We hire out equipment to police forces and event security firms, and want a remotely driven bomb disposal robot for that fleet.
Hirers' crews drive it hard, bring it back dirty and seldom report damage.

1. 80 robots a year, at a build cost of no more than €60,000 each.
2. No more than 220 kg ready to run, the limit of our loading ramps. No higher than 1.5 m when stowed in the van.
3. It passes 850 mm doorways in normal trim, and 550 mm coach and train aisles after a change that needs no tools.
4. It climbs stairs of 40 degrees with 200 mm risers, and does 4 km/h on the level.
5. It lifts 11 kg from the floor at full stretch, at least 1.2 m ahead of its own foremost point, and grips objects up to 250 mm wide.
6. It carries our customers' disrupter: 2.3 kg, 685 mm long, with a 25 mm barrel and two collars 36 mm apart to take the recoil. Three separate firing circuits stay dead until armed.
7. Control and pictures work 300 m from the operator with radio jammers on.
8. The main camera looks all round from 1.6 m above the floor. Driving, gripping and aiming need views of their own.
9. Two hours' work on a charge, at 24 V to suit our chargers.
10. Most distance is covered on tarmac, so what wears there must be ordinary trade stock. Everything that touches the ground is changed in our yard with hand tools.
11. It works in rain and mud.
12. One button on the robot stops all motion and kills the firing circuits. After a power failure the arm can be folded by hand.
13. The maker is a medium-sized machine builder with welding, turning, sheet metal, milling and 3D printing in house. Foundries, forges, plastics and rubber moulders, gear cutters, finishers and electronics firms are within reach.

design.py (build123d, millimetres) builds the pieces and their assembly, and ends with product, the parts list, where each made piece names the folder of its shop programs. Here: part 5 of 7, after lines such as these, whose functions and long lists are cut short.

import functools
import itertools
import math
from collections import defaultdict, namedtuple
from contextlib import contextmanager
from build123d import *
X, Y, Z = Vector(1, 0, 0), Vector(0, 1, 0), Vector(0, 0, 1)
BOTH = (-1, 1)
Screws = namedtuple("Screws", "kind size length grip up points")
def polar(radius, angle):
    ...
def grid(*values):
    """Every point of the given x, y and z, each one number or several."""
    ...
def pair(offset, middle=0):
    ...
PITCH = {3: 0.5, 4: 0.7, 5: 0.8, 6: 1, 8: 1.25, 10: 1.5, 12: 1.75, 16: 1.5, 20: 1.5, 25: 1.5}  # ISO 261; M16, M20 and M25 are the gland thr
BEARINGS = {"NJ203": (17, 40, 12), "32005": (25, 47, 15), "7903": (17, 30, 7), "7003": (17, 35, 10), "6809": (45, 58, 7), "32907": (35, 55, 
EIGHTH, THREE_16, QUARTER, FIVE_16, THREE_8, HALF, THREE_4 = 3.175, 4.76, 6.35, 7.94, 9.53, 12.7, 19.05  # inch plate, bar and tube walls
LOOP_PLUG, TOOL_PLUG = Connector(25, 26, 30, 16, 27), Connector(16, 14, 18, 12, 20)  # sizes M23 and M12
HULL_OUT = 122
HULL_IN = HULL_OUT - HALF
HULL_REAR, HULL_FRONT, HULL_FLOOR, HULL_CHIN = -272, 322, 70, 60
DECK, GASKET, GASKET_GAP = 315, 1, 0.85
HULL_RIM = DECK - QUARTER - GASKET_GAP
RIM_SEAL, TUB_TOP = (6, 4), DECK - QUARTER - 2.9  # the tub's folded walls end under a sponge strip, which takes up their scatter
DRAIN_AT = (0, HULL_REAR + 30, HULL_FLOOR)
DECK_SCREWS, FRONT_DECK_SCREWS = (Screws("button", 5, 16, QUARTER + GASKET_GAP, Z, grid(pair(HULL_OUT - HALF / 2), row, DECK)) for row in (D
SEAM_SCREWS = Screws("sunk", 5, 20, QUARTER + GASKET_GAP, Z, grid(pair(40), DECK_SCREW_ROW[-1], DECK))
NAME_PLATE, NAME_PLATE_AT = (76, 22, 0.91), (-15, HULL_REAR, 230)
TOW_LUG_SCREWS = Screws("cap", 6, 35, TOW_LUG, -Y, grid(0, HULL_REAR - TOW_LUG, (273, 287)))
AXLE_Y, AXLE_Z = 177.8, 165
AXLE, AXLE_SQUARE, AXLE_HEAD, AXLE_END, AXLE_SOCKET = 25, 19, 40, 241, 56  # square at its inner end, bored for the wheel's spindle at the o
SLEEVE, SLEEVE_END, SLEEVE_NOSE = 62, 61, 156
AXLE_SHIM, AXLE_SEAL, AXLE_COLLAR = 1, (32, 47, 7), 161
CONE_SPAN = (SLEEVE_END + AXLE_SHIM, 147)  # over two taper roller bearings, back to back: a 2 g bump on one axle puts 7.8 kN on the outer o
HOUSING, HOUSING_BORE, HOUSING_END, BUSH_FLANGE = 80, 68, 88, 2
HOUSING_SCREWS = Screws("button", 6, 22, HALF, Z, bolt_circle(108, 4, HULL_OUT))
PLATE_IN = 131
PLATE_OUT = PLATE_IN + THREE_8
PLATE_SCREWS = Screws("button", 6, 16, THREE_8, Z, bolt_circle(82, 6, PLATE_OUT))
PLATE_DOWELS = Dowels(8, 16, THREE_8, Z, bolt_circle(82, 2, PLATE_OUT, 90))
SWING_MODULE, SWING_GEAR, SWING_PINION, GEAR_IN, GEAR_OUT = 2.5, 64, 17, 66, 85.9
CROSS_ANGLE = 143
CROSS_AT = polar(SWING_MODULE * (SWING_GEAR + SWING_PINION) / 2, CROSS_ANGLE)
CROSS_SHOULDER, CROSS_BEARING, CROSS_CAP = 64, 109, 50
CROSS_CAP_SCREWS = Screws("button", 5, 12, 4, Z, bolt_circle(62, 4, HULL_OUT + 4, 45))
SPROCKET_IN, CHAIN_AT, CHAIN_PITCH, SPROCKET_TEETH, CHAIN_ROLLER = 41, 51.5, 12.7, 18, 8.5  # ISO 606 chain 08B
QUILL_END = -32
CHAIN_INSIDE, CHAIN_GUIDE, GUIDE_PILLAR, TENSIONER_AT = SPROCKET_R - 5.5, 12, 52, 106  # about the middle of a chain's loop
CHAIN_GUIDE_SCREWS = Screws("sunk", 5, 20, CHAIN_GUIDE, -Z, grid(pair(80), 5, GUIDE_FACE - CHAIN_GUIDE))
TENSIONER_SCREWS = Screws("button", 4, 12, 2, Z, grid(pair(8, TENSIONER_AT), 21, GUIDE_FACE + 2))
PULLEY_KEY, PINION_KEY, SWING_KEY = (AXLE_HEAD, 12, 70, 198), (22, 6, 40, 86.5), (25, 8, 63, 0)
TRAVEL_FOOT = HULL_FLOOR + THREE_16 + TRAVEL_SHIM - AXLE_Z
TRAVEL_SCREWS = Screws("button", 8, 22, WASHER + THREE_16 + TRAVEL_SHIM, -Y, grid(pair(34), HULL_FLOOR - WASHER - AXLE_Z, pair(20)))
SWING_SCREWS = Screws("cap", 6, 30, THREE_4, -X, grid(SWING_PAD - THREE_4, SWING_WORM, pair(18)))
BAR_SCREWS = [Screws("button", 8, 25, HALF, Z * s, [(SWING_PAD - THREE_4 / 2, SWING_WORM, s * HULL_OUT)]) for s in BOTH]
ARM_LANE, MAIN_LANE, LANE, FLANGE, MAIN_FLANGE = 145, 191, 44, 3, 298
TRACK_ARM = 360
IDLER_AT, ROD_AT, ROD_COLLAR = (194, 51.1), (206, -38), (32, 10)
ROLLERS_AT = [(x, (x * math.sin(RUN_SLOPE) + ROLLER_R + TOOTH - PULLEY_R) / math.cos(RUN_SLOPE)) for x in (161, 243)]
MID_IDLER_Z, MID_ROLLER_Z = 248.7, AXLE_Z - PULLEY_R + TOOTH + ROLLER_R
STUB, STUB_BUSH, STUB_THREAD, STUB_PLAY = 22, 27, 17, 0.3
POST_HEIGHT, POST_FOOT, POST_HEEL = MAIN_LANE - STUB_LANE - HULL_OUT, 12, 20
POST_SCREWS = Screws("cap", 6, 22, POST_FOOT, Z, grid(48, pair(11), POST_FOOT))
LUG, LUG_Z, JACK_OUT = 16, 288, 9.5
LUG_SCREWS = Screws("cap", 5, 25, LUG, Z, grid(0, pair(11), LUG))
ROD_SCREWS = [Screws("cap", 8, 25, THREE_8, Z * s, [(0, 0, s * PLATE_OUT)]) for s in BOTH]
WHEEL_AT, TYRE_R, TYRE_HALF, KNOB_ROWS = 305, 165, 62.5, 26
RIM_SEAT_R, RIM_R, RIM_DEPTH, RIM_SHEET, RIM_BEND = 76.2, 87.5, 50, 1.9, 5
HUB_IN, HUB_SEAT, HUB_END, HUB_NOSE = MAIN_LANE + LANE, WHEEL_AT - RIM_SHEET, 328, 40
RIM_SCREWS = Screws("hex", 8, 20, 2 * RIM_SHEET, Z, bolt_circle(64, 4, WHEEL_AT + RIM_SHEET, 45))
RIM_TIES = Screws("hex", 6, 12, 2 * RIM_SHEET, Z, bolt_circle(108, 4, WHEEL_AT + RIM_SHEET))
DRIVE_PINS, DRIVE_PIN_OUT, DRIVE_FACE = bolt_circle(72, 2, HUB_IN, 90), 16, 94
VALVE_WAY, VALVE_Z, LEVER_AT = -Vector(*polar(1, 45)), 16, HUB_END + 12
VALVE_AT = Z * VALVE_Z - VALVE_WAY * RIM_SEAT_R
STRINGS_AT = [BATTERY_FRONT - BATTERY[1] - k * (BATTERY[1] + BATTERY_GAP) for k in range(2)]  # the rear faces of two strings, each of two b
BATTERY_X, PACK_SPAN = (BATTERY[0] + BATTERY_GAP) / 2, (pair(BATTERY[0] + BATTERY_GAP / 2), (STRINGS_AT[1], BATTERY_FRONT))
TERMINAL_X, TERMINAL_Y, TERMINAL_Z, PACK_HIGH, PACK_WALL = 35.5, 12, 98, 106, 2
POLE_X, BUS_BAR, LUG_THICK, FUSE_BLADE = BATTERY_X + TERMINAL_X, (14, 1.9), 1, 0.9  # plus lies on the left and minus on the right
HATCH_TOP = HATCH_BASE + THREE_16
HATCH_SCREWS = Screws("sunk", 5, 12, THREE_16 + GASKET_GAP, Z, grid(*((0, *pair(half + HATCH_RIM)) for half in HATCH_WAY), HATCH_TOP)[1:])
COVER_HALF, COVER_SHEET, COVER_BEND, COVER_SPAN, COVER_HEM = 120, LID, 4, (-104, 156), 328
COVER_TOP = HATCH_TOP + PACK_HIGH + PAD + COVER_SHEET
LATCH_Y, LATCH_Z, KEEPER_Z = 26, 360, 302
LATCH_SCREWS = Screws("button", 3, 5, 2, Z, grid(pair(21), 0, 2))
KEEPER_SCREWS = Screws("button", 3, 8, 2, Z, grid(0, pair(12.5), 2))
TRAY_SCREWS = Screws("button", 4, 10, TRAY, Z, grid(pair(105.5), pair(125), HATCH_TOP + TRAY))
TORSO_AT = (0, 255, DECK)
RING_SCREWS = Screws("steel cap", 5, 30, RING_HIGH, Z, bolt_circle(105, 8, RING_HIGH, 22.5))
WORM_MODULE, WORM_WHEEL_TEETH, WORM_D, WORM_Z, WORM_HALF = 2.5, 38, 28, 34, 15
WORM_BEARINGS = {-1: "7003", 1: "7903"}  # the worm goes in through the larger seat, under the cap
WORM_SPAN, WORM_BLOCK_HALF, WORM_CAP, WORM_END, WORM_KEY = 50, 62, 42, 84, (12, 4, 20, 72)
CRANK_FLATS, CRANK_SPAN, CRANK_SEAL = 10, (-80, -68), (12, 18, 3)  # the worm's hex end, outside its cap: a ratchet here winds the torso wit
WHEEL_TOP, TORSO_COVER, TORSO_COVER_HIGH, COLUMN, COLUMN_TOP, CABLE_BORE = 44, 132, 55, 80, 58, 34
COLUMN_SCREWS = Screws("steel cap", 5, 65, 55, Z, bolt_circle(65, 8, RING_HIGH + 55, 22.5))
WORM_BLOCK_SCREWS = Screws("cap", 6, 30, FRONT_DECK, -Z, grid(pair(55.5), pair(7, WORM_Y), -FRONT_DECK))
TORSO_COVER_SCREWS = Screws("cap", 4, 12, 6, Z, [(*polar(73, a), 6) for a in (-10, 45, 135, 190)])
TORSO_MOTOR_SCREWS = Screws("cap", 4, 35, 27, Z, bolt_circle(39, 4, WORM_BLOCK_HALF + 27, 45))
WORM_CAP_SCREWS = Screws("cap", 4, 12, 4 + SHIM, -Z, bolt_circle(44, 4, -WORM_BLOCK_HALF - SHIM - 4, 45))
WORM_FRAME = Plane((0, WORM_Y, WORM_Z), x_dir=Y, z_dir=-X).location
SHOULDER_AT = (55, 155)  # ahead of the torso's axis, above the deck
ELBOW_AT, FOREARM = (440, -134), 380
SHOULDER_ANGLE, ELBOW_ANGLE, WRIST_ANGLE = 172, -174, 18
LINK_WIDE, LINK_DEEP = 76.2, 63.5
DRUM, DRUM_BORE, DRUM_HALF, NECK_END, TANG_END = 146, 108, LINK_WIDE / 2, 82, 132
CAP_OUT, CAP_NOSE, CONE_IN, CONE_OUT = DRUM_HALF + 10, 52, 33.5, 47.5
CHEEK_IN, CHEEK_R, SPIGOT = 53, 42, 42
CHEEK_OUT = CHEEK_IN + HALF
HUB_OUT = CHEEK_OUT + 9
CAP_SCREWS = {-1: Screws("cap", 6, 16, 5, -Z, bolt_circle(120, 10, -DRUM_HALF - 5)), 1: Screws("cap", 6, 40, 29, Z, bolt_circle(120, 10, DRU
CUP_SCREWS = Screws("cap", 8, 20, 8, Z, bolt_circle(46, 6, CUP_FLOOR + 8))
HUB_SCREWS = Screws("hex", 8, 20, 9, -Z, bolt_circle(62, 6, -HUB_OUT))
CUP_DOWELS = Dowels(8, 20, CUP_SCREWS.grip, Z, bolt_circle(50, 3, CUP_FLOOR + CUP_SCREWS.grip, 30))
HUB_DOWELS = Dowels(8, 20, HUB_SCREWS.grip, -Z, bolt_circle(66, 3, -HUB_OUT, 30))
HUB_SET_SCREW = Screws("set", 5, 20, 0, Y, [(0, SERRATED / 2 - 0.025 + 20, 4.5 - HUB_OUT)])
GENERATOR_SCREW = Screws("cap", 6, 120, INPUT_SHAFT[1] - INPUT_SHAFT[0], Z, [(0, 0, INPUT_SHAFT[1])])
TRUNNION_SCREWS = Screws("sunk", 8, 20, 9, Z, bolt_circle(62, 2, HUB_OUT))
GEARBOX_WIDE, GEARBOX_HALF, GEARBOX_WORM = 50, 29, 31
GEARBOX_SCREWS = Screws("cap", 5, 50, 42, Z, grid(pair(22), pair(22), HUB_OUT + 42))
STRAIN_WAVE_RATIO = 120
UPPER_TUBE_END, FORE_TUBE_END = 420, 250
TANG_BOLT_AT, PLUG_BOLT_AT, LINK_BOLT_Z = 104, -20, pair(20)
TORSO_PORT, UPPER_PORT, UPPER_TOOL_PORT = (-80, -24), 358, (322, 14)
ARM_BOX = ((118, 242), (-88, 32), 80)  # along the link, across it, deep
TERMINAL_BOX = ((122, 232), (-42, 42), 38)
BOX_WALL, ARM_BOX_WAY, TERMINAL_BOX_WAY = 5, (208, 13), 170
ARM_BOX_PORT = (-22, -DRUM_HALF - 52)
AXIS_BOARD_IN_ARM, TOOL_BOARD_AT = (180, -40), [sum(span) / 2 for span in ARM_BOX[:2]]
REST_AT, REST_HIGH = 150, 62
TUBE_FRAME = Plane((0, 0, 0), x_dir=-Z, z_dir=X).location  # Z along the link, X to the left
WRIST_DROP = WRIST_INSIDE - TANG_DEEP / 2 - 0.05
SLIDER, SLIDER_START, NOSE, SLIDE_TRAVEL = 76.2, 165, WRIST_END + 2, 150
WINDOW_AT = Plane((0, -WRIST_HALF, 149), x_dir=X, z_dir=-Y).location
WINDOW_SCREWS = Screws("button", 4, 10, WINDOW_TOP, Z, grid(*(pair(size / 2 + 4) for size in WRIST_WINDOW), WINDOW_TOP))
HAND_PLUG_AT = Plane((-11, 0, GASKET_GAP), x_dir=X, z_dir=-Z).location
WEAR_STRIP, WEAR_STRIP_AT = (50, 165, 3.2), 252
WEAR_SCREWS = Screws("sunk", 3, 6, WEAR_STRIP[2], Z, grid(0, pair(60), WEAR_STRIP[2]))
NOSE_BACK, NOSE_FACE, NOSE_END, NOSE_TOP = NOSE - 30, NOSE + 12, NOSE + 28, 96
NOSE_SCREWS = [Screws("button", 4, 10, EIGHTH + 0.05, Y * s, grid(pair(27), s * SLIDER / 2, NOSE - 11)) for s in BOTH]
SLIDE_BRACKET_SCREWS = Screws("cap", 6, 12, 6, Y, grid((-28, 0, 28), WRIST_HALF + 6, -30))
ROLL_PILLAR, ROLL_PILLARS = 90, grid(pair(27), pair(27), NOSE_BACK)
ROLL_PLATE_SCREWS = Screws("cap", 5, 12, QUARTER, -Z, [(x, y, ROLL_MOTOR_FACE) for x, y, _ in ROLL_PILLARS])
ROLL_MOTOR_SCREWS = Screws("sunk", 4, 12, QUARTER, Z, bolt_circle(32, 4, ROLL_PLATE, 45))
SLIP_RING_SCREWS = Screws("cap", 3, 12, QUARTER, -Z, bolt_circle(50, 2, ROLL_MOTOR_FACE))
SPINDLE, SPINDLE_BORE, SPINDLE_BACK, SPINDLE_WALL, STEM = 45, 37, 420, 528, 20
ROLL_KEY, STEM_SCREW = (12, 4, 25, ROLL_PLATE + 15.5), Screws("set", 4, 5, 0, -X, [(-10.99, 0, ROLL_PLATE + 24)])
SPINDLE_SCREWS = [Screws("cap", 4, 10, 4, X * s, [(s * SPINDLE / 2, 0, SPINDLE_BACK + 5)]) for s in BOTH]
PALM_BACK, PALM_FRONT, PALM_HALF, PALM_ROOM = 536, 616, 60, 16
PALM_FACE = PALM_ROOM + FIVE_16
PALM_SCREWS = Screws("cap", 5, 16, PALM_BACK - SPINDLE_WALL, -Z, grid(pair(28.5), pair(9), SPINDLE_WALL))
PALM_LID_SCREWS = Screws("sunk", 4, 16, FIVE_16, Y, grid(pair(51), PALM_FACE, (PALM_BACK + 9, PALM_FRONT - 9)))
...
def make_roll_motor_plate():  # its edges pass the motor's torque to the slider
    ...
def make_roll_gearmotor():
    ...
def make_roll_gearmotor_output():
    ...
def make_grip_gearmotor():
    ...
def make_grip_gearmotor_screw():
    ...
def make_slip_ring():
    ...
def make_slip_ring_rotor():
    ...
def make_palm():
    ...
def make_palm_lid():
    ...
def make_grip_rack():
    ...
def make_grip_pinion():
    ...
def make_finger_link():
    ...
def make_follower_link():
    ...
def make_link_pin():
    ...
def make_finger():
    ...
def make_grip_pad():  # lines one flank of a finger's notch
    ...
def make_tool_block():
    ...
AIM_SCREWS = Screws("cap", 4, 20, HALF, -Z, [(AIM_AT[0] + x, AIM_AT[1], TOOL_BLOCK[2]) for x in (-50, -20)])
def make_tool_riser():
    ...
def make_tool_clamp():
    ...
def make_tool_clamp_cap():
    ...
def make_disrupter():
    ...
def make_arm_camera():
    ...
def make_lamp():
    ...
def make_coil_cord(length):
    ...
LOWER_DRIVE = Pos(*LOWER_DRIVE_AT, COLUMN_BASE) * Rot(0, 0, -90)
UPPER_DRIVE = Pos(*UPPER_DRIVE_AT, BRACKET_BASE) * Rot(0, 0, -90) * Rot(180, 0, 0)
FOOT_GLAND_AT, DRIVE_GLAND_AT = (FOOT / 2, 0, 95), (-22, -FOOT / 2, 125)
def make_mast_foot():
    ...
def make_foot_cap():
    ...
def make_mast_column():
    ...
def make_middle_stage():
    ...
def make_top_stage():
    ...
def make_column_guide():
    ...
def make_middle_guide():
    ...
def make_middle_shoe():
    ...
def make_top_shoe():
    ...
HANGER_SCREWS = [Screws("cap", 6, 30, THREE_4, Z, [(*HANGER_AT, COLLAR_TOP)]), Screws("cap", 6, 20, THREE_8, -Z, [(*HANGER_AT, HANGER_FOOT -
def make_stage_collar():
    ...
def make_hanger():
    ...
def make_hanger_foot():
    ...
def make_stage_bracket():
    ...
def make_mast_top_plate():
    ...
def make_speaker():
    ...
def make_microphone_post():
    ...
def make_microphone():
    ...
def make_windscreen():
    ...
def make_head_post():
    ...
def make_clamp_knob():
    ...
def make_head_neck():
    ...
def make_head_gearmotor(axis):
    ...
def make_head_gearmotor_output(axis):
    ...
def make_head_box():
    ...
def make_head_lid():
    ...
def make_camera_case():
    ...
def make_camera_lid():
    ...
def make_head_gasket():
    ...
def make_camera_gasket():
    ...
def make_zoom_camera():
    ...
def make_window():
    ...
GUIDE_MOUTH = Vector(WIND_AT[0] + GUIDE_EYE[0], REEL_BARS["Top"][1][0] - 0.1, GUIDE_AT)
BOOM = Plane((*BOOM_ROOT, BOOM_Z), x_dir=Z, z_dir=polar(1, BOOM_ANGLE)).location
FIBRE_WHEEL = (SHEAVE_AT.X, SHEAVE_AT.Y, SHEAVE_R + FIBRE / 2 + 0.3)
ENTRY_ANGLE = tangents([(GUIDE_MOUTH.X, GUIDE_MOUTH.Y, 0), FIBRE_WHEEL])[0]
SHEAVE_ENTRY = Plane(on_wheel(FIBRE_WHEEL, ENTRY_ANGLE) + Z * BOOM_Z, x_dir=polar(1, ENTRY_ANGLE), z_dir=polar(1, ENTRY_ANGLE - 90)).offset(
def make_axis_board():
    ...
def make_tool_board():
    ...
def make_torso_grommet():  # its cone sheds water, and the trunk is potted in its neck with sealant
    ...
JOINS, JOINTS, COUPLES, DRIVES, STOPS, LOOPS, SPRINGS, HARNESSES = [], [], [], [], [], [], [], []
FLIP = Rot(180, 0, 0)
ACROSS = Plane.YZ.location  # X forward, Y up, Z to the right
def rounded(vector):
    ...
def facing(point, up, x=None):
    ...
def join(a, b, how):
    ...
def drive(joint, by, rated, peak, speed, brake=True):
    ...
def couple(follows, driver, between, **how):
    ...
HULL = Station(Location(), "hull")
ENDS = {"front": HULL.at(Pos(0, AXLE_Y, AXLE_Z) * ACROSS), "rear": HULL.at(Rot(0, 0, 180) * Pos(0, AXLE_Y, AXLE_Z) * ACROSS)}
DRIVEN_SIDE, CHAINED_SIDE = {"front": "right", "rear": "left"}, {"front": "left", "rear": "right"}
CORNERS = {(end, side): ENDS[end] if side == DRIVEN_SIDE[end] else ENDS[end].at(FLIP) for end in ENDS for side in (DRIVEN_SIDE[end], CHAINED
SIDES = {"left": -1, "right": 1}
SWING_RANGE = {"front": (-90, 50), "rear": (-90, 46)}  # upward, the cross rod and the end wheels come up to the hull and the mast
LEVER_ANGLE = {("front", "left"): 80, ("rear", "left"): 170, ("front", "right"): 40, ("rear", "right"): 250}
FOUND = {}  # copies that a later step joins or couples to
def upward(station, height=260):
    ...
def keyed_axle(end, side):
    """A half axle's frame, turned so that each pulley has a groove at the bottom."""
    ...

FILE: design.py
def fit_hull():
    tub = HULL.put(make_hull_tub(), None)
    for x, s in ((-HULL_OUT, -1), (HULL_IN, 1)):
        join(HULL.put(make_hull_side(), X * 30 * s, Pos(x, 0, 0) * ACROSS), tub, "weld")  # TIG in a jig, sealed all round
    HULL.put(make_drain_plug(), -Z * 15, facing(DRAIN_AT, -Z))
    for end, station in ENDS.items():
        station.joint(f"{end} track arms", f"{end} arms", SWING_RANGE[end])
    for (end, side), corner in CORNERS.items():
        arms, axle = corner.on(f"{end} arms"), f"{end} {side} axle"
        corner.joint(f"{end} {side} wheel", axle, axis=-Z * SIDES[side])
        with corner.group(f"{end} {side} pivot", [-Z * 30, upward(corner)]):
            housing = corner.put(make_pivot_housing(), None)
            join(corner.put(make_pivot_bush(), Z * 25, Pos(0, 0, HULL_OUT)), housing, "press")
            join(corner.put(make_pivot_seal(), -Z * 30, Pos(0, 0, (HOUSING_END + HULL_OUT) / 2 - 1.8)), housing, "press")
            join(corner.put(make_pivot_bush(), -Z * 25, Pos(0, 0, HOUSING_END) * FLIP), housing, "press")
        corner.screw(HOUSING_SCREWS)
        with arms.group(f"{end} {side} sleeve", Z * 90):
            sleeve = arms.put(make_pivot_sleeve(), None)
            rings = [arms.bearing("32005", axle, z, Z * 30 * s) for z, s in zip((CONE_SPAN[0], CONE_SPAN[1] - BEARINGS["32005"][2]), BOTH)]
            for outer, _ in rings:
                join(outer, sleeve, "press")
            join(arms.put(make_lip_seal(*AXLE_SEAL), Z * 15, Pos(0, 0, SLEEVE_NOSE - AXLE_SEAL[2])), sleeve, "press")  # the sleeve behind it is packed with grease
        FOUND[end, side, "rings"] = [inner for _, inner in rings]
        FOUND[end, side, "gear"] = arms.put(make_swing_gear(), [-Z * 35, upward(corner)])
        arms.put(make_circlip(SLEEVE), [-Z * 15, upward(corner)], Pos(0, 0, GEAR_IN) * FLIP)


def fit_chain_guides():
    for side, turn in (("right", 0), ("left", 180)):
        loop = HULL.at(Rot(0, 0, turn) * Pos(CHAIN_AT, 0, AXLE_Z) * ACROSS)
        loop.pillars(5, GUIDE_PILLAR, [(x, y, HULL_IN - CHAIN_AT) for x, y, _ in CHAIN_GUIDE_SCREWS.points], -Z)
        with loop.group(f"{side} chain guide", [-Z * 30, Y * 200]):
            loop.put(make_chain_guide(), None)
            loop.put(make_chain_tensioner(), Z * 30)
            loop.screw(TENSIONER_SCREWS)
        loop.screw(CHAIN_GUIDE_SCREWS)


def fit_travel_drives():
    for end, corner in ENDS.items():
        side = DRIVEN_SIDE[end]
        corner.put(make_travel_shim(), upward(corner), facing((0, TRAVEL_FOOT, 0), -Y, X))
        motor = corner.unit(make_travel_gearmotor(), make_travel_gearmotor_output(), f"{end} {side} axle", upward(corner))
        drive(f"{end} {side} wheel", motor, 90, 170, 506)
    for (end, side), corner in CORNERS.items():
        axle, driven = keyed_axle(end, side), side == DRIVEN_SIDE[end]
        axle.put(make_axle_shim(), [-Z * 5, upward(axle)], Pos(0, 0, SLEEVE_END))
        FOUND[end, side, "sprocket"] = axle.put(make_sprocket(), upward(axle))
        with axle.group(f"{end} {side} half axle", Z * 200):
            shaft = axle.put(make_driven_axle() if driven else make_chained_axle(), None)
            axle.key(PULLEY_KEY)
        for ring in FOUND[end, side, "rings"]:
            join(ring, shaft, "press")
        axle.put(make_circlip(AXLE_SQUARE), [-Z * 4, upward(axle)], Pos(0, 0, QUILL_END if driven else SPROCKET_IN) * FLIP)
        if driven:  # the gearmotor is bolted down where its axle has put it
            corner.washers(make_sealing_washer(), TRAVEL_SCREWS)
            corner.screw(TRAVEL_SCREWS)
    for end, other in itertools.permutations(ENDS):
        side = DRIVEN_SIDE[end]
        # the chain is laid on open and closed with a connecting link
        chain = HULL.put(make_chain(), "wound", Pos(SIDES[side] * CHAIN_AT, 0, AXLE_Z) * ACROSS)
        couple(f"{other} {side} wheel", f"{end} {side} wheel", (FOUND[other, side, "sprocket"], FOUND[end, side, "sprocket"]), belt=chain)


def fit_swing_drives():
    mesh = CROSS_ANGLE * (1 + SWING_GEAR / SWING_PINION) + 180 + 180 / SWING_PINION
    for end, corner in ENDS.items():
        fixed = corner.at(Pos(*CROSS_AT))
        turning = fixed.joint(f"{end} cross shaft", f"{end} pinions").at(Rot(0, 0, mesh))
        with fixed.group(f"{end} swing drive", Y * 160):
            motor = fixed.step([fixed.place(make_swing_gearmotor()), turning.place(make_swing_gearmotor_output())], None)
            fixed.put(make_torque_bar(), -X * 20)
            fixed.screw(SWING_SCREWS)
        fixed.screw(*BAR_SCREWS)
        with turning.group(f"{end} keyed shaft", Z * 260):
            shaft = turning.put(make_cross_shaft(), None)
            turning.key(SWING_KEY)
            for flip in (Location(), FLIP):
                turning.at(flip).key(PINION_KEY)
        for flip, side in ((Location(), DRIVEN_SIDE[end]), (FLIP, CHAINED_SIDE[end])):
            FOUND[end, side, "pinion"] = turning.at(flip).put(make_swing_pinion(), Z * 80)
            with fixed.at(flip).group(f"{end} {side} cap", Z * 30):
                cap = fixed.at(flip).put(make_cross_shaft_cap(), None)
                outer, inner = fixed.at(flip).bearing("NJ203", turning.body, CROSS_BEARING, -Z * 20)
            join(outer, cap, "press")
            join(inner, shaft, "press")
            FOUND["hull ready"] = fixed.at(flip).screw(CROSS_CAP_SCREWS)[-1]
        side = DRIVEN_SIDE[end]
        couple(f"{end} cross shaft", f"{end} track arms", (FOUND[end, side, "pinion"], FOUND[end, side, "gear"]), ratio=-SWING_GEAR / SWING_PINION)
        drive(f"{end} track arms", motor, 580, 750, 8)  # the board's current limit sets the peak


def fit_track_wheel(station, name, wheel, stub):
    """A bushed wheel on its stub axle; the station's origin is the stub's shoulder."""
    turning = station.joint(name, name + " body")
    with station.group(name, Z * 70):
        copy = turning.put(wheel, None)
        join(turning.put(make_bush(STUB, STUB_BUSH, 45), Z * 60, Pos(0, 0, 2)), copy, "press")
        station.put(stub, Z * 80)
    return copy


def fit_track(station, part, name):
    # the endless tracks are levered over the flanges while their idlers are slack
    cords, rubber = station.put(make_track_cords(name), "wound"), station.put(part, "wound")
    join(rubber, cords, "overmould")
    return rubber


def fit_track_arms():
    for (end, side), corner in CORNERS.items():
        s = 1 if side == DRIVEN_SIDE[end] else -1
        arm, axle = corner.on(f"{end} arms"), keyed_axle(end, side)
        upright = Location() if s > 0 else FLIP
        arm.dowel(PLATE_DOWELS, arm.put(make_track_arm_plate(), Z * 130, Pos(0, 0, PLATE_IN + THREE_8 / 2) * upright))
        arm.screw(PLATE_SCREWS)
        pulley = axle.put(make_arm_pulley(), Z * 120)
        wheels = {}
        for name, (x, y), wheel, stub in (("end wheel", (TRACK_ARM, 0), make_end_wheel(), make_wheel_stub()), ("idler", IDLER_AT, make_idler(), make_wheel_stub()),
                                          ("inner roller", ROLLERS_AT[0], make_roller(), make_roller_stub()), ("outer roller", ROLLERS_AT[1], make_roller(), make_roller_stub())):
            wheels[name] = fit_track_wheel(arm.at(Pos(x, s * y, PLATE_OUT)), f"{end} {side} {name}", wheel, stub)
            arm.put(make_thin_nut(), -Z * 8, Pos(x, s * y, PLATE_IN) * FLIP)
        belt = fit_track(arm.at(Pos(0, 0, ARM_LANE + LANE / 2) * upright), make_arm_track(), "Arm")
        couple(f"{end} {side} end wheel", f"{end} {side} wheel", (wheels["end wheel"], pulley), belt=belt)
    for end, corner in ENDS.items():
        rod = corner.on(f"{end} arms").at(Pos(*ROD_AT))
        with rod.group(f"{end} cross rod", Vector(100, 150, 0)):
            bar = rod.put(make_cross_rod(), None)
            for s in BOTH:
                join(rod.put(make_rod_collar(), Z * 20 * s, facing(Z * s * PLATE_IN, -Z * s)), bar, "glue")  # retaining compound
        rod.screw(*ROD_SCREWS)

def fit_main_tracks():
    for end, side in CORNERS:
        axle = keyed_axle(end, side)
        axle.put(make_inner_flange(), Z * 70)
        axle.put(make_main_pulley(), Z * 70)
        axle.put(make_circlip(AXLE_HEAD), Z * 25, Pos(0, 0, HUB_IN))
    for end, other in itertools.permutations(ENDS):
        side = DRIVEN_SIDE[end]
        s = SIDES[side]
        for name, z, heel, wheel, stub in (("idler", MID_IDLER_Z, -Z, make_idler(), make_wheel_stub()), ("roller", MID_ROLLER_Z, Z, make_roller(), make_roller_stub())):
            post = HULL.at(facing((s * HULL_OUT, 0, z), X * s, heel))
            post.put(make_idler_post(), Z * 130)
            post.screw(POST_SCREWS)
            fit_track_wheel(post.at(Pos(0, 0, POST_HEIGHT)), f"{side} middle {name}", wheel, stub)
        lug = HULL.at(facing((s * HULL_OUT, 0, LUG_Z), X * s, -Z))
        lug.put(make_jack_lug(), Z * 30)
        lug.screw(LUG_SCREWS, Screws("hex", 6, 35, 0, -X, [(LUG_Z - MID_IDLER_Z - POST_HEEL - 35, 0, JACK_OUT)]))
        fit_track(HULL.at(Pos(s * (MAIN_LANE + LANE / 2), 0, AXLE_Z) * ACROSS), make_main_track(), "Main")


def fit_wheels():
    for (end, side), corner in CORNERS.items():
        axle = corner.on(f"{end} {side} axle")
        wheel = axle.at(Pos(0, 0, WHEEL_AT))
        with axle.group(f"{end} {side} road wheel", Z * 80):
            hub = axle.put(make_wheel_hub(), None)
            join(axle.put(make_wheel_spindle(), -Z * 80), hub, "press")
            for x, y, z in DRIVE_PINS:
                join(axle.put(make_dowel(10, 30), -Z * 25, Pos(x, y, z - DRIVE_PIN_OUT)), hub, "press")
            with axle.group(f"{end} {side} rim", Z * 100):
                tyre = FOUND[end, side, "tyre"] = wheel.put(make_tyre(), None)
                join(wheel.put(make_rim_half(), -Z * 80, Rot(0, 0, 90) * FLIP), tyre, "press")
                rim = wheel.put(make_rim_half(), Z * 80)
                join(rim, tyre, "press")
                axle.screw(RIM_TIES)
                wheel.step([wheel.place(make_nut(), Pos(x, y, -RIM_SHEET) * FLIP) for x, y, _ in RIM_TIES.points], -Z * 70)
                join(wheel.put(make_valve(), [VALVE_WAY * 5, Z * 70], facing(VALVE_AT, VALVE_WAY)), rim, "press")  # one with the tube, and pushed through from the tyre's side
            axle.screw(RIM_SCREWS)
        lock = axle.at(Rot(0, 0, LEVER_ANGLE[end, side]))
        with lock.group(f"{end} {side} wheel lock", Z * 210):
            bolt = lock.put(make_draw_bolt(), None)
            lock.put(make_lock_washer(), -Z * 180, Pos(0, 0, HUB_END))
            lever = lock.put(make_dowel(8, 60), X * 40, facing((-13, 0, LEVER_AT), X))
            join(lever, bolt, "press")
            join(lock.put(make_lever_grip(), X * 40, facing((21, 0, LEVER_AT), X)), lever, "press")


def fit_batteries():
    HULL.put(make_hatch_gasket(), Z * 200, Pos(0, 0, DECK))
    HULL.put(make_hatch(), Z * 200)
    HULL.screw(HATCH_SCREWS)
    HULL.put(make_battery_tray(), Z * 200)
    HULL.screw(TRAY_SCREWS)
    for place in grid(pair(BATTERY_X), STRINGS_AT, HATCH_TOP):
        HULL.put(make_battery(), Z * 200, Pos(place))
    rows, posts = [y + TERMINAL_Y for y in STRINGS_AT], HULL.at(Pos(0, 0, HATCH_TOP + TERMINAL_Z))

    def bolt_down(x, y, grip):
        return posts.screw(Screws("button", 5, 10, grip, Z, grid(pair(x), y, grip)))

    for x in pair(POLE_X):
        posts.put(make_bus_bar(), Z * 30, Pos(x, sum(rows) / 2))
    bolt_down(POLE_X, rows[0], BUS_BAR[1])
    FOUND["lugs on"] = bolt_down(POLE_X, rows[1], BUS_BAR[1] + LUG_THICK)[-1]
    for y in rows:  # the fuses go in last and come out first: bars and lugs are bolted with the strings open
        posts.put(make_link_fuse(), Z * 30, Pos(0, y))
    bolt_down(BATTERY_X - TERMINAL_X, rows, FUSE_BLADE)
    HULL.put(make_pack_lid(), Z * 60, Pos(0, 0, HATCH_TOP) * Rot(0, 0, 90))
    with HULL.group("battery cover", Z * 200):
        cover = HULL.put(make_battery_cover(), None)
        join(HULL.put(make_battery_pad(), -Z * 120, Pos(0, 0, COVER_TOP - COVER_SHEET)), cover, "glue")
    for s in BOTH:
        keeper, latch = (HULL.at(facing((s * x, LATCH_Y, z), X * s, -Z)) for x, z in ((HULL_OUT, KEEPER_Z), (COVER_HALF, LATCH_Z)))
        catch = keeper.put(make_latch_keeper(), Z * 20)
        keeper.screw(KEEPER_SCREWS)
        join(latch.put(make_latch(), [X * 2, Z * 30]), catch, "clamp")
        latch.screw(LATCH_SCREWS)


TORSO = HULL.at(Pos(TORSO_AT))
SHOULDER = TORSO.on("torso").at(Pos(0, *SHOULDER_AT) * ACROSS)
UPPER_ARM = SHOULDER.on("upper arm").at(Rot(0, 0, SHOULDER_ANGLE))
ELBOW = UPPER_ARM.at(Pos(*ELBOW_AT))
FORE_ARM = ELBOW.on("forearm").at(Rot(0, 0, ELBOW_ANGLE))
WRIST = FORE_ARM.at(Pos(FOREARM, 0))
WRIST_LINK = WRIST.on("wrist").at(Rot(0, 0, WRIST_ANGLE))


def fit_torso():
    turning = TORSO.joint("torso", "torso", (-90, 90))
    TORSO.unit(make_torso_bearing_outer(), make_torso_bearing_inner(), "torso", Z * 40)
    TORSO.screw(RING_SCREWS)
    wheel = turning.put(make_worm_wheel(), Z * 40)
    axis = TORSO.at(WORM_FRAME)
    spinning = axis.joint("torso worm", "worm")
    with TORSO.group("worm drive", [-Y * 30, Z * 80]):
        housing = TORSO.put(make_worm_block(), None)
        worm = spinning.put(make_worm(), -Z * 150)
        for s, code in WORM_BEARINGS.items():
            outer, inner = axis.bearing(code, "worm", s * WORM_SPAN - BEARINGS[code][2] * (s < 0), Z * 40 * s)
            join(outer, housing, "press")
            join(inner, worm, "press")
        axis.put(make_worm_shim(), -Z * 30)
        cap = axis.put(make_worm_cap(), -Z * 30)
        axis.screw(WORM_CAP_SCREWS)
        join(axis.put(make_lip_seal(*CRANK_SEAL), -Z * 20, Pos(0, 0, CRANK_SEAL[2] - WORM_BLOCK_HALF - WORM_CAP_SCREWS.grip) * FLIP), cap, "press")
        spinning.key(WORM_KEY, [X * 3, Z * 30])
    TORSO.screw(WORM_BLOCK_SCREWS)
    cover = TORSO.put(make_torso_cover(), Z * 70)
    TORSO.screw(TORSO_COVER_SCREWS)
    join(TORSO.put(make_lip_seal(COLUMN, 92, 5), Z * 20, Pos(0, 0, TORSO_COVER_HIGH - 5)), cover, "press")
    turning.put(make_torso_column(), Z * 40)
    turning.put(make_torso_base(), Z * 30)
    turning.screw(COLUMN_SCREWS)
    turning.put(make_torso_grommet(), Z * 30)
    fit_tie_mount("torso tie", turning.at(facing(TORSO_TIE_AT, Z, Y)), Z * 20)
    couple("torso worm", "torso", (worm, wheel), ratio=WORM_WHEEL_TEETH)


def fit_torso_motor():
    axis = TORSO.at(WORM_FRAME)
    drive("torso", axis.unit(make_torso_gearmotor(), make_torso_gearmotor_output(), "worm", Z * 50), 130, 260, 10)
    FOUND["torso ready"] = axis.screw(TORSO_MOTOR_SCREWS)[-1]


def fit_drum_joint(name, fork, link, cheek_part, motor_angle, limits, rating, dress):
    """fork: the inner link's frame at the axis, as its cheeks lie; link: the frame of the outer link, which carries the drum."""
    joint = {"Wrist": "wrist pitch"}.get(name, name.lower())
    fork.joint(joint, link.body, limits)
    mount = fork.at(Rot(0, 0, motor_angle))
    rotor = mount.joint(f"{joint} input", f"{joint} rotor")

    def fit_cheek(side, z):
        holes, pins = CHEEK_HOLES[name]
        fork.dowel(cheek_dowels(pins, side), fork.put(cheek_part, Z * 40 * side, Pos(0, 0, z)))
        fork.screw(Screws("button", 8, 25, HALF, Z * side, [(x, y, side * CHEEK_OUT) for x, y in holes]))

    fit_cheek(1, CHEEK_IN)
    away = {"Shoulder": Y, "Elbow": -X, "Wrist": X}[name]
    cones = {}
    with fork.group(f"{joint} drum", away * 160):
        link.put(make_drum(), None)
        with link.group(f"{joint} gear set", Z * 130):
            cup = fork.put(make_flexspline(), None)
            shaft = fork.put(make_spline_shaft(), -Z * 20)
            fork.dowel(CUP_DOWELS, cup)
            fork.screw(CUP_SCREWS)
            ring = link.put(make_circular_spline(), Z * 40)
            generator = rotor.put(make_wave_generator(), Z * 40)
        for side, flip in zip(BOTH, (FLIP, Location())):
            end = link.at(flip)
            cap = end.put(make_drum_cap(), Z * 60)
            link.screw(CAP_SCREWS[side])
            cup_ring, cones[side] = end.bearing("32907", fork.body, CONE_IN, Z * 50)
            join(cup_ring, cap, "press")
            join(end.put(make_lip_seal(SPIGOT, BEARINGS["32907"][1], 4), Z * 40, Pos(0, 0, CAP_NOSE - 4)), cap, "press")
        dress()
    join(cones[-1], shaft, "press")
    mount.put(make_trunnion_shim(), Z * 50)
    join(cones[1], mount.put(make_trunnion(), Z * 50), "press")
    mount.screw(TRUNNION_SCREWS)
    fit_cheek(-1, -CHEEK_OUT)
    fork.dowel(HUB_DOWELS, fork.put(make_spline_hub(), -Z * 40))
    fork.screw(HUB_SCREWS, HUB_SET_SCREW)
    motor = mount.unit(make_joint_gearmotor(name), make_joint_gearmotor_output(name), rotor.body, Z * 90)
    mount.screw(GEARBOX_SCREWS)
    rotor.screw(GENERATOR_SCREW)
    join(mount.put(make_gearbox_cap(), Z * 15, Pos(0, 0, HUB_OUT + GEARBOX_WIDE)), motor[0], "press")
    couple(f"{joint} input", joint, (generator, ring), ratio=STRAIN_WAVE_RATIO + 1, unit=True)
    drive(joint, motor, *rating)


def fit_link(link, tube, end):
    link.put(tube, X * 70, TUBE_FRAME)
    link.put(make_fork_block(), X * 60, Pos(end, 0))
    bolts = [link_bolts(x, side) for x in (TANG_BOLT_AT, end + PLUG_BOLT_AT) for side in BOTH]
    link.washers(make_link_washer(), *bolts)
    link.screw(*bolts)


def fit_arm():
    fit_drum_joint("Shoulder", SHOULDER, UPPER_ARM, make_shoulder_cheek(), 180, (-207, 3), (580, 800, 7.5), dress_upper_arm)
    fit_drum_joint("Elbow", ELBOW.at(Rot(0, 0, 90)), FORE_ARM, make_elbow_cheek(), 0, (-3, 180), (400, 700, 10), dress_forearm)
    fit_drum_joint("Wrist", WRIST, WRIST_LINK, make_wrist_cheek(), 180, (-108, 72), (210, 400, 12), dress_wrist)


def fit_connector(name, station, point, up, toward, make=make_elbow_connector):
    FOUND[name] = station.put(make(), up * 10, facing(point, up, toward))


def dress_upper_arm():
    arm = UPPER_ARM
    fit_link(arm, make_upper_arm_tube(), UPPER_TUBE_END)
    rest = arm.put(make_forearm_rest(), -Y * 20)
    arm.screw(REST_SCREWS)
    join(arm.put(make_rest_pad(), -Y * 20, facing((REST_AT, -LINK_DEEP / 2 - REST_HIGH, 0), -Y, X)), rest, "glue")
    fit_connector("elbow tool loop in", arm, (*UPPER_TOOL_PORT, -DRUM_HALF), -Z, Vector(*polar(1, 20)), make_tool_connector)
    fit_connector("elbow loop in", arm, (UPPER_PORT, 0, -DRUM_HALF), -Z, X)
    fit_gland("elbow motor", arm, (UPPER_PORT, 0, DRUM_HALF), Z)


def dress_forearm():
    fit_link(FORE_ARM, make_forearm_tube(), FORE_TUBE_END)
    fit_gland("wrist motor", FORE_ARM, (TERMINAL_BOX_WAY, 0, DRUM_HALF), Z)


def fit_arm_boxes():
    fit_connector("shoulder loop in", SHOULDER, (*TORSO_PORT, -CHEEK_OUT), -Z, Vector(*polar(1, 20)), make_shoulder_connector)
    fit_gland("shoulder motor", SHOULDER, (*TORSO_PORT, CHEEK_OUT), Z, size=LOOP_PLUG.thread)
    arm = UPPER_ARM
    with arm.group("arm box", -Z * 100):
        arm.put(make_arm_box(), None)
        fit_connector("shoulder loop out", arm, (ARM_BOX[0][0], *ARM_BOX_PORT), -X, -Z, make_shoulder_connector)
    arm.screw(box_screws(ARM_BOX))
    fit_board("arm board", arm.at(facing((*AXIS_BOARD_IN_ARM, -DRUM_HALF - BOX_WALL), -Z, X)), make_axis_board(), AXIS_BOARD, Z * 90)
    arm.put(make_arm_box_gasket(), -Z * 20, Pos(0, 0, -DRUM_HALF - ARM_BOX[2] - GASKET))
    with arm.group("arm box lid", -Z * 50):
        arm.put(make_arm_box_lid(), None)
        for point in STRIPS_AT:
            strip = arm.at(facing(point, -Z, X))
            strip.put(make_accessory_strip(), Z * 20)
            strip.screw(STRIP_SCREWS)
        fit_board("tool board", arm.at(Pos(*TOOL_BOARD_AT, ARM_LID + THREE_16)), make_tool_board(), TOOL_BOARD, Z * 30)
    arm.screw(lid_screws(ARM_BOX))
    arm = FORE_ARM
    with arm.group("terminal box", -Z * 60):
        arm.put(make_terminal_box(), None)
        fit_connector("elbow loop out", arm, TERMINAL_PORT, -X, -Z)
        fit_connector("elbow tool loop out", arm, TERMINAL_TOOL_PORT, -X, -Z, make_tool_connector)
    FOUND["terminal box"] = arm.screw(box_screws(TERMINAL_BOX))[-1]
    arm.put(make_terminal_gasket(), -Z * 20, Pos(0, 0, -DRUM_HALF - TERMINAL_BOX[2] - GASKET))
    with arm.group("terminal plate", -Z * 50):
        arm.put(make_terminal_plate(), None)
        FOUND["forearm posts"] = [[arm.put(make_terminal(colour), -Z * 15, facing(point, -Z)) for colour, point in zip(POST_COLOURS, row)] for row in POST_ROWS]
        fit_connector("wrist loop in", arm, WRIST_LOOP_PORT, -Z, X)
        fit_connector("wrist tool loop in", arm, WRIST_TOOL_LOOP_PORT, -Z, X, make_tool_connector)
    arm.screw(lid_screws(TERMINAL_BOX), TERMINAL_EDGE_SCREWS)


HAND = WRIST_LINK.at(Pos(0, -WRIST_DROP) * TUBE_FRAME)
SLIDE, ROLL = HAND.on("slide"), HAND.on("gripper")


def dress_wrist():
    HAND.put(make_wrist_housing(), Z * 70)
    HAND.put(make_wrist_packer(), Z * 420)
    HAND.washers(make_link_washer(), *WRIST_BOLTS)
    HAND.screw(*WRIST_BOLTS)
    fit_connector("wrist loop out", HAND, WRIST_PORT, X, -Z)
    fit_connector("wrist tool loop out", HAND, WRIST_TOOL_PORT, X, -Z, make_tool_connector)
    fit_gland("wrist top", HAND, WRIST_GLAND_AT, Y)
    FOUND["wrist posts"] = [HAND.put(make_terminal(colour), Y * 15, facing(point, Y)) for colour, point in zip(POST_COLOURS, WRIST_POSTS)]


def fit_fingers():
    for side, s in (("left", 1), ("right", -1)):
        pivot = ROLL.at(facing((s * GRIP_X, 0, GRIP_Z), Y * s, Z))
        link = pivot.on(f"{side} finger link")
        finger = link.at(Pos(FINGER_LINK, 0)).joint(f"{side} knuckle", f"{side} finger")
        for flip in (Location(), FLIP):
            link.at(flip).put(make_finger_link(), Z * 20, Pos(0, 0, LINK_IN))
            link.at(flip).put(make_wide_washer(), Z * 20, Pos(0, 0, LINK_OUT))
            link.at(flip).screw(Screws("button", 5, 10, 1.2, Z, [(0, 0, LINK_OUT + 1.2)]))
        with finger.group(f"{side} padded finger", X * 60):
            blade = finger.put(make_finger(), None)
            for flank in BOTH:
                out = Vector(-flank * NOTCH_DEEP, -NOTCH_HALF).normalized()
                join(finger.put(make_grip_pad(), -Y * 30, facing((NOTCH + flank * NOTCH_HALF / 2, FINGER_FACE + NOTCH_DEEP / 2), out, Z)), blade, "glue")
        for flip in (Location(), FLIP):
            finger.at(flip).put(make_link_pin(), Z * 20, Pos(0, 0, PALM_FACE))
        top = pivot.at(Pos(*FOLLOWER_AT) * (Location() if s > 0 else FLIP) * Pos(0, 0, PALM_FACE))
        follower = top.joint(f"{side} follower", f"{side} follower link")
        follower.put(make_follower_link(), Z * 20, Pos(0, 0, LINK_IN - PALM_FACE))
        top.put(make_link_pin(), Z * 20)
        top.on(finger.body).put(make_link_pin(), Z * 20, Pos(FINGER_LINK, 0))
        LOOPS.append({"between": [follower.body, finger.body], "at": top.point(FINGER_LINK, 0, 3), "axis": rounded(top.way(Z))})


def fit_gripper():
    rack = ROLL.at(Pos(0, 0, GRIP_Z)).joint("grip rack", "rack", [round(math.radians(a) * (GRIP_X - RACK_HALF), 2) for a in GRIP_RANGE], "slide").at(Pos(0, 0, -GRIP_Z))
    ROLL.at(Pos(0, 0, SPINDLE_WALL)).joint("grip screw", "grip spindle")
    palm, pinions = ROLL.put(make_palm(), None), {}
    for s in BOTH:
        join(ROLL.put(make_bush(GRIP_JOURNAL, 16, 8), -Y * 20, facing((s * GRIP_X, -PALM_ROOM, GRIP_Z), -Y)), palm, "press")
    nut = rack.put(make_grip_rack(), Y * 50)
    for side, s, name in (("left", 1, "grip"), ("right", -1, "right grip")):
        pivot = ROLL.at(facing((s * GRIP_X, 0, GRIP_Z), Y * s, Z))
        pinions[side] = pivot.joint(name, f"{side} finger link", GRIP_RANGE).put(make_grip_pinion(), Z * 70 * s)
    with ROLL.group("palm lid", Y * 30):
        lid = ROLL.put(make_palm_lid(), None)
        for s in BOTH:
            join(ROLL.put(make_bush(GRIP_JOURNAL, 16, 8), Y * 20, facing((s * GRIP_X, PALM_ROOM, GRIP_Z), Y)), lid, "press")
    ROLL.screw(PALM_LID_SCREWS)
    with ROLL.group("spindle", -Z * 80):
        FOUND["spindle"] = ROLL.put(make_roll_spindle(), None)
        motor = ROLL.unit(make_grip_gearmotor(), make_grip_gearmotor_screw(), "grip spindle", -Z * 200)
        ROLL.screw(GRIP_MOTOR_SCREWS)
    ROLL.screw(PALM_SCREWS)
    fit_fingers()
    per_degree = math.radians(GRIP_X - RACK_HALF)
    couple("grip rack", "grip", (nut, pinions["left"]), ratio=per_degree)
    couple("right grip", "grip rack", (pinions["right"], nut), ratio=1 / per_degree)
    couple("grip screw", "grip rack", (motor[1], nut), ratio=-360 / PITCH[10])
    drive("grip", motor, 31, 45, 4.9)  # on each finger: 220 N, for 3.8 kN on the rack and 5 N m on a dry screw

def fit_hand():
    HAND.at(Pos(0, 0, WEAR_STRIP_AT)).joint("wrist slide", "slide", (0, SLIDE_TRAVEL), "slide")
    SLIDE.at(Pos(0, 0, NOSE)).joint("wrist roll", "gripper")
    with SLIDE.group("hand", Z * 350):
        nose = SLIDE.put(make_roll_housing(), None)
        rings = [SLIDE.bearing("6809", "gripper", z, Z * 20 * s) for z, s in zip((NOSE_BACK, NOSE_END - BEARINGS["6809"][2]), BOTH)]
        with ROLL.group("gripper", Z * 120):
            fit_gripper()
        for outer, inner in rings:
            join(outer, nose, "press")
            join(inner, FOUND["spindle"], "press")
        ROLL.put(make_circlip(SPINDLE), -Z * 60, Pos(0, 0, NOSE_BACK) * FLIP)
        coupler = ROLL.put(make_roll_coupler(), -Z * 30)
        ROLL.screw(*SPINDLE_SCREWS)
        SLIDE.pillars(5, ROLL_PILLAR, ROLL_PILLARS, -Z)
        with SLIDE.group("roll drive", -Z * 50):
            SLIDE.put(make_roll_motor_plate(), None)
            motor = SLIDE.unit(make_roll_gearmotor(), make_roll_gearmotor_output(), "gripper", -Z * 50)
            SLIDE.screw(ROLL_MOTOR_SCREWS)
            ROLL.key(ROLL_KEY)
            join(SLIDE.unit(make_slip_ring(), make_slip_ring_rotor(), "gripper", Z * 40)[1], coupler, "glue")
            SLIDE.screw(SLIP_RING_SCREWS)
        SLIDE.screw(ROLL_PLATE_SCREWS)
        ROLL.screw(STEM_SCREW)
        drive("wrist roll", motor, 25, 40, 45)
        SLIDE.put(make_slider(), -Z * 280)
        SLIDE.screw(*NOSE_SCREWS)
        for place in WEAR_STRIPS:
            SLIDE.at(place).put(make_wear_strip(), Z * 10)
            SLIDE.at(place).screw(WEAR_SCREWS)
        camera = SLIDE.at(Pos(*ARM_CAMERA_AT, NOSE))
        camera.put(make_arm_camera(), Y * 50)
        SLIDE.screw(ARM_CAMERA_SCREWS)
    window = HAND.at(WINDOW_AT)
    window.put(make_window_gasket(), Z * 20)
    with window.group("window cover", Z * 50):
        window.put(make_window_cover(), None)
        fit_tie_mount("hand plug", window.at(HAND_PLUG_AT), Z * 20)
    window.screw(WINDOW_SCREWS)
    with HAND.group("slide drive", Y * 60):
        HAND.put(make_slide_bracket(), None, Pos(0, 0, SLIDE_BASE))
        fit_actuator("wrist slide", HAND.at(SLIDE_DRIVE), "slide", SLIDE_TRAVEL, X * 40, (750, 1100, 13))
        HAND.at(SLIDE_DRIVE).screw(actuator_screws(8))
        fit_socket("camera socket", HAND, (*ARM_CAMERA_AT, SLIDE_BASE - 8), -Z)
    HAND.screw(moved(SLIDE_BRACKET_SCREWS, Z * SLIDE_BASE))
    SLIDE.at(SLIDE_DRIVE).screw(rod_screw(SLIDE_TRAVEL, NOSE_FACE - NOSE))
    fit_coil_cord(HAND.at(Pos(*ARM_CAMERA_AT, SLIDE_BASE)), "slide", NOSE - CAMERA_LENGTH - SLIDE_BASE)
    for place in TOOL_BLOCKS.values():
        HAND.at(place).put(make_tool_block(), Z * 30)
        HAND.at(place).screw(TOOL_BLOCK_SCREWS)
    mount = HAND.at(TOOL_BLOCKS[-1])
    with mount.group("tool mount", Z * 40):
        mount.put(make_tool_riser(), None)
        clamps = [mount.at(Pos(x, BARREL_AT[0])) for x in CLAMPS_AT]
        for clamp in clamps:
            clamp.put(make_tool_clamp(), Z * 20)
            clamp.screw(CLAMP_SCREWS)
        tool = mount.put(make_disrupter(), Z * 60, facing((0, *BARREL_AT), X))
        for clamp in clamps:
            join(clamp.put(make_tool_clamp_cap(), Z * 40), tool, "clamp")
            clamp.screw(CLAMP_CAP_SCREWS)
        camera = mount.at(facing((*AIM_AT, TOOL_BLOCK[2] + HALF + 20), X, -Z))
        camera.put(make_arm_camera(), -X * 30)
        mount.screw(AIM_SCREWS)
        lamp = camera.at(facing((0, 22, 8 - CAMERA_LENGTH), Y, Z))
        lamp.put(make_lamp(), Z * 20)
        lamp.screw(LAMP_SCREWS)
    mount.screw(RISER_SCREWS)


def fit_actuator(joint, station, rod_body, stroke, way, rating):
    case, _, rod = station.step([station.place(make_actuator(stroke)), station.place(make_actuator_motor(stroke)), station.on(rod_body).place(make_actuator_rod(stroke))], way)
    drive(joint, (case, rod), *rating)
    STOPS.extend({"joint": joint, "at": end, "between": [case, rod]} for end in (0, stroke))


def fit_coil_cord(station, far_body, length, way="threaded"):
    copy = station.put(make_coil_cord(length), way)
    SPRINGS.append({"copy": copy, "from": [station.body, station.point(0, 0, 0)], "to": [far_body, station.point(0, 0, length)]})


MAST = HULL.at(Pos(MAST_AT))
MAST_MIDDLE, MAST_UPPER = MAST.on("mast middle"), MAST.on("mast top")
HEAD_POST_AT = MAST_UPPER.at(Pos(0, 0, MAST_TOP + QUARTER))
PAN = HEAD_POST_AT.on("head").at(Rot(0, 0, PAN_ANGLE))
TILT = PAN.on("camera").at(Pos(0, 0, TILT_Z))
REEL = HULL.at(Pos(REEL_AT) * ACROSS)


def fit_deck():
    for y in (HULL_REAR + RIM_SEAL[0] / 2, HULL_FRONT - RIM_SEAL[0] / 2):
        join(HULL.put(make_rim_seal(), Z * 20, Pos(0, y, TUB_TOP)), "Hull tub-1", "glue")
    HULL.put(make_deck_gasket(), Z * 20, Pos(0, 0, HULL_RIM))
    with HULL.group("front deck", Z * 60):
        HULL.put(make_front_deck(), None)
        fit_gland("microphone", HULL, (*MIC_GLAND_AT, DECK), Z)
        fit_torso()
        fit_microphone()
    HULL.screw(FRONT_DECK_SCREWS)
    fit_torso_motor()
    with HULL.group("deck", Z * 60):
        HULL.put(make_deck(), None)
        MAST.put(make_mast_foot(), Z * 20)
        MAST.screw(FOOT_SCREWS)
        fit_gland("mast foot", MAST, FOOT_GLAND_AT, X)
        fit_gland("mast drive", MAST, DRIVE_GLAND_AT, -Y)
        fit_deck_switches()
    HULL.screw(DECK_SCREWS, SEAM_SCREWS)
    join(HULL.put(make_name_plate(), -Y * 20, facing(NAME_PLATE_AT, -Y, X)), "Hull tub-1", "glue")
    for x in pair(HULL_OUT - HALF / 2):
        HULL.at(Pos(x, 0)).put(make_tow_lug(), -Y * 30)
        HULL.at(Pos(x, 0)).screw(TOW_LUG_SCREWS)


def fit_mast():
    MAST.at(Pos(0, 0, MAST_COLUMN_TOP)).joint("mast lower stage", "mast middle", (0, MAST_STROKE), "slide")
    MAST_MIDDLE.at(Pos(0, 0, COLLAR_TOP)).joint("mast upper stage", "mast top", (0, MAST_STROKE), "slide")
    with MAST.group("mast", Z * 30):
        cap = MAST.put(make_foot_cap(), None)
        column = MAST.put(make_mast_column(), Z * 20)
        join(column, cap, "weld")  # TIG
        with MAST.group("middle stage", Z * 420):
            middle = MAST_MIDDLE.put(make_middle_stage(), None)
            join(MAST_MIDDLE.put(make_stage_collar(), Z * 30), middle, "weld")  # TIG
            join(MAST.put(make_column_guide(), -Z * 420), column, "press")
            join(MAST_MIDDLE.put(make_middle_shoe(), -Z * 30), middle, "press")
            MAST_MIDDLE.screw(GUIDE_PEGS["middle shoe"])
            with MAST.group("top stage", Z * 420):
                top = MAST_UPPER.put(make_top_stage(), None)
                join(MAST_UPPER.put(make_stage_bracket(), Z * 100), top, "weld")  # TIG
                join(HEAD_POST_AT.put(make_mast_top_plate(), Z * 20), top, "weld")  # TIG
                join(MAST_MIDDLE.put(make_middle_guide(), -Z * 420), middle, "press")
                join(MAST_UPPER.put(make_top_shoe(), -Z * 30), top, "press")
                MAST_UPPER.screw(GUIDE_PEGS["top shoe"])
            MAST_MIDDLE.screw(GUIDE_PEGS["middle guide"])
        MAST.screw(GUIDE_PEGS["column guide"])
        fit_coil_cord(MAST.at(Pos(0, 0, COLUMN_BASE)), "mast top", round(MAST_TOP - COLUMN_BASE), Z * 570)
        fit_socket("foot socket", MAST, (0, 0, FOOT_TOP), -Z)
        fit_socket("top socket", HEAD_POST_AT, (0, 0, 0), Z)
        HEAD_POST_AT.put(make_head_post(), Z * 20)
        HEAD_POST_AT.screw(HEAD_POST_SCREWS)
        fit_gland("head post", HEAD_POST_AT, (0, -HEAD_POST / 2, HEAD_PORT_Z), -Y)
        fit_actuator("mast lower stage", MAST.at(LOWER_DRIVE), "mast middle", MAST_STROKE, X * 60, (330, 500, 12.5))
        MAST.at(LOWER_DRIVE).screw(actuator_screws(QUARTER))
        MAST_MIDDLE.at(LOWER_DRIVE).screw(rod_screw(MAST_STROKE, THREE_4))
        MAST_MIDDLE.put(make_hanger(), X * 30)
        MAST_MIDDLE.put(make_hanger_foot(), -Z * 20)
        MAST_MIDDLE.screw(*HANGER_SCREWS)
        fit_actuator("mast upper stage", MAST_UPPER.at(UPPER_DRIVE), "mast middle", MAST_STROKE, -Y * 60, (330, 500, 12.5))
        MAST_UPPER.at(UPPER_DRIVE).screw(actuator_screws(QUARTER))
        MAST_MIDDLE.at(UPPER_DRIVE).screw(rod_screw(MAST_STROKE, THREE_8))
    for s, aside in zip(BOTH, (-Y, -X)):
        MAST.screw(FOOT_CAP_SCREWS._replace(points=[q for q in FOOT_CAP_SCREWS.points if q[1] * s > 0]), then=aside * 70)
    MAST.put(make_speaker(), -X * 70)
    MAST.screw(SPEAKER_SCREWS)


def fit_microphone():
    post = HULL.at(Pos(MIC_AT))
    post.put(make_microphone_post(), Z * 60)
    post.screw(MIC_POST_SCREWS)
    post.unit(make_microphone(), make_windscreen(), "hull", Y * 40, facing((0, 6, MIC_Z), Y))


def fit_head():
    post = HEAD_POST_AT.at(Rot(0, 0, PAN_ANGLE))
    post.at(Pos(0, 0, HEAD_BASE)).joint("camera pan", "head", (-180 - PAN_ANGLE, 180 - PAN_ANGLE))
    PAN.at(TILT_MOTOR_AT).joint("camera tilt", "camera", TILT_RANGE)
    with PAN.group("head", Z * 40):
        box = PAN.put(make_head_box(), None)
        for axis, place, body, rating in (("Pan", PAN_MOTOR_AT, "mast top", (2, 4, 30)), ("Tilt", TILT_MOTOR_AT, "camera", (3, 6, 20))):
            motor = PAN.at(place)
            out = motor.frame.inverse() * PAN.frame
            way = [-Z * (HEAD_SHAFT_OUT + 0.5), (out * Pos(Y * 70)).position - out.position]
            drive(f"camera {axis.lower()}", motor.unit(make_head_gearmotor(axis), make_head_gearmotor_output(axis), body, way), *rating, False)
            motor.screw(HEAD_MOTOR_SCREWS)
        post.put(make_head_neck(), -Z * 30)
        post.at(PAN_MOTOR_AT).screw(HEAD_SET_SCREW)
        with TILT.group("camera", X * 30):
            case = TILT.put(make_camera_case(), None)
            join(TILT.put(make_window(), Y * 10, facing((LENS_X, CASE[1][1], 0), Y)), case, "glue")
            pin = TILT.put(make_dowel(TILT_PIN, 12), -X * 15, facing((CASE[0][0] - 4, TILT_PIN_AT, 0), X))
            join(pin, case, "press")
            STOPS.extend({"joint": "camera tilt", "at": end, "between": [pin, box]} for end in TILT_RANGE)
            TILT.put(make_zoom_camera(), Z * 70)
            TILT.screw(ZOOM_SCREWS)
        PAN.on("camera").at(TILT_MOTOR_AT).screw(HEAD_SET_SCREW)
        TILT.put(make_camera_gasket(), Z * 20, Pos(0, 0, CASE[2][1]))
        with TILT.group("camera lid", Z * 50):
            TILT.put(make_camera_lid(), None)
            TILT.at(HEAD_LAMP_AT).put(make_lamp(), Z * 20)
            TILT.at(HEAD_LAMP_AT).screw(LAMP_SCREWS)
        TILT.screw(CASE_SCREWS)
        PAN.put(make_head_gasket(), Y * 20, facing((0, HEAD[1] / 2 + GASKET, 0), -Y, X))
        PAN.put(make_head_lid(), Y * 20)
        PAN.screw(HEAD_LID_SCREWS)
    HEAD_POST_AT.put(make_clamp_knob(), -X * 30, facing((0.025 - NECK / 2, 0, KNOB_Z), -X))


def paid_out_fibre():
    """From the winding up through the two eyelets, round the sheave and out through the hollow boom."""
    guided = [(Vector(*polar((WINDING + FIBRE) / 2 + 0.2, 125), GUIDE_AT), 35), (GUIDE_MOUTH - Y * EYELET_SHANK[1], 90), (GUIDE_MOUTH, 90)]
    through = [["fibre guide", REEL.point(q), rounded(REEL.way(polar(1, heading)))] for q, heading in guided]
    through += [["hull", REEL.point(SHEAVE_ENTRY.origin), rounded(REEL.way(-SHEAVE_ENTRY.z_dir))]]
    through += [["hull", REEL.point(on_wheel(FIBRE_WHEEL, angle) + Z * BOOM_Z), rounded(REEL.way(polar(1, angle + 90)))] for angle in (ENTRY_ANGLE, 40, 70, BOOM_ANGLE - 90)]
    through += [["hull", REEL.at(BOOM).point(0, 0, z), rounded(REEL.at(BOOM).way(Z))] for z in (-40, BOOM_END + 70)]
    return {"d": FIBRE, "finish": "#e2531a plastic", "through": through}
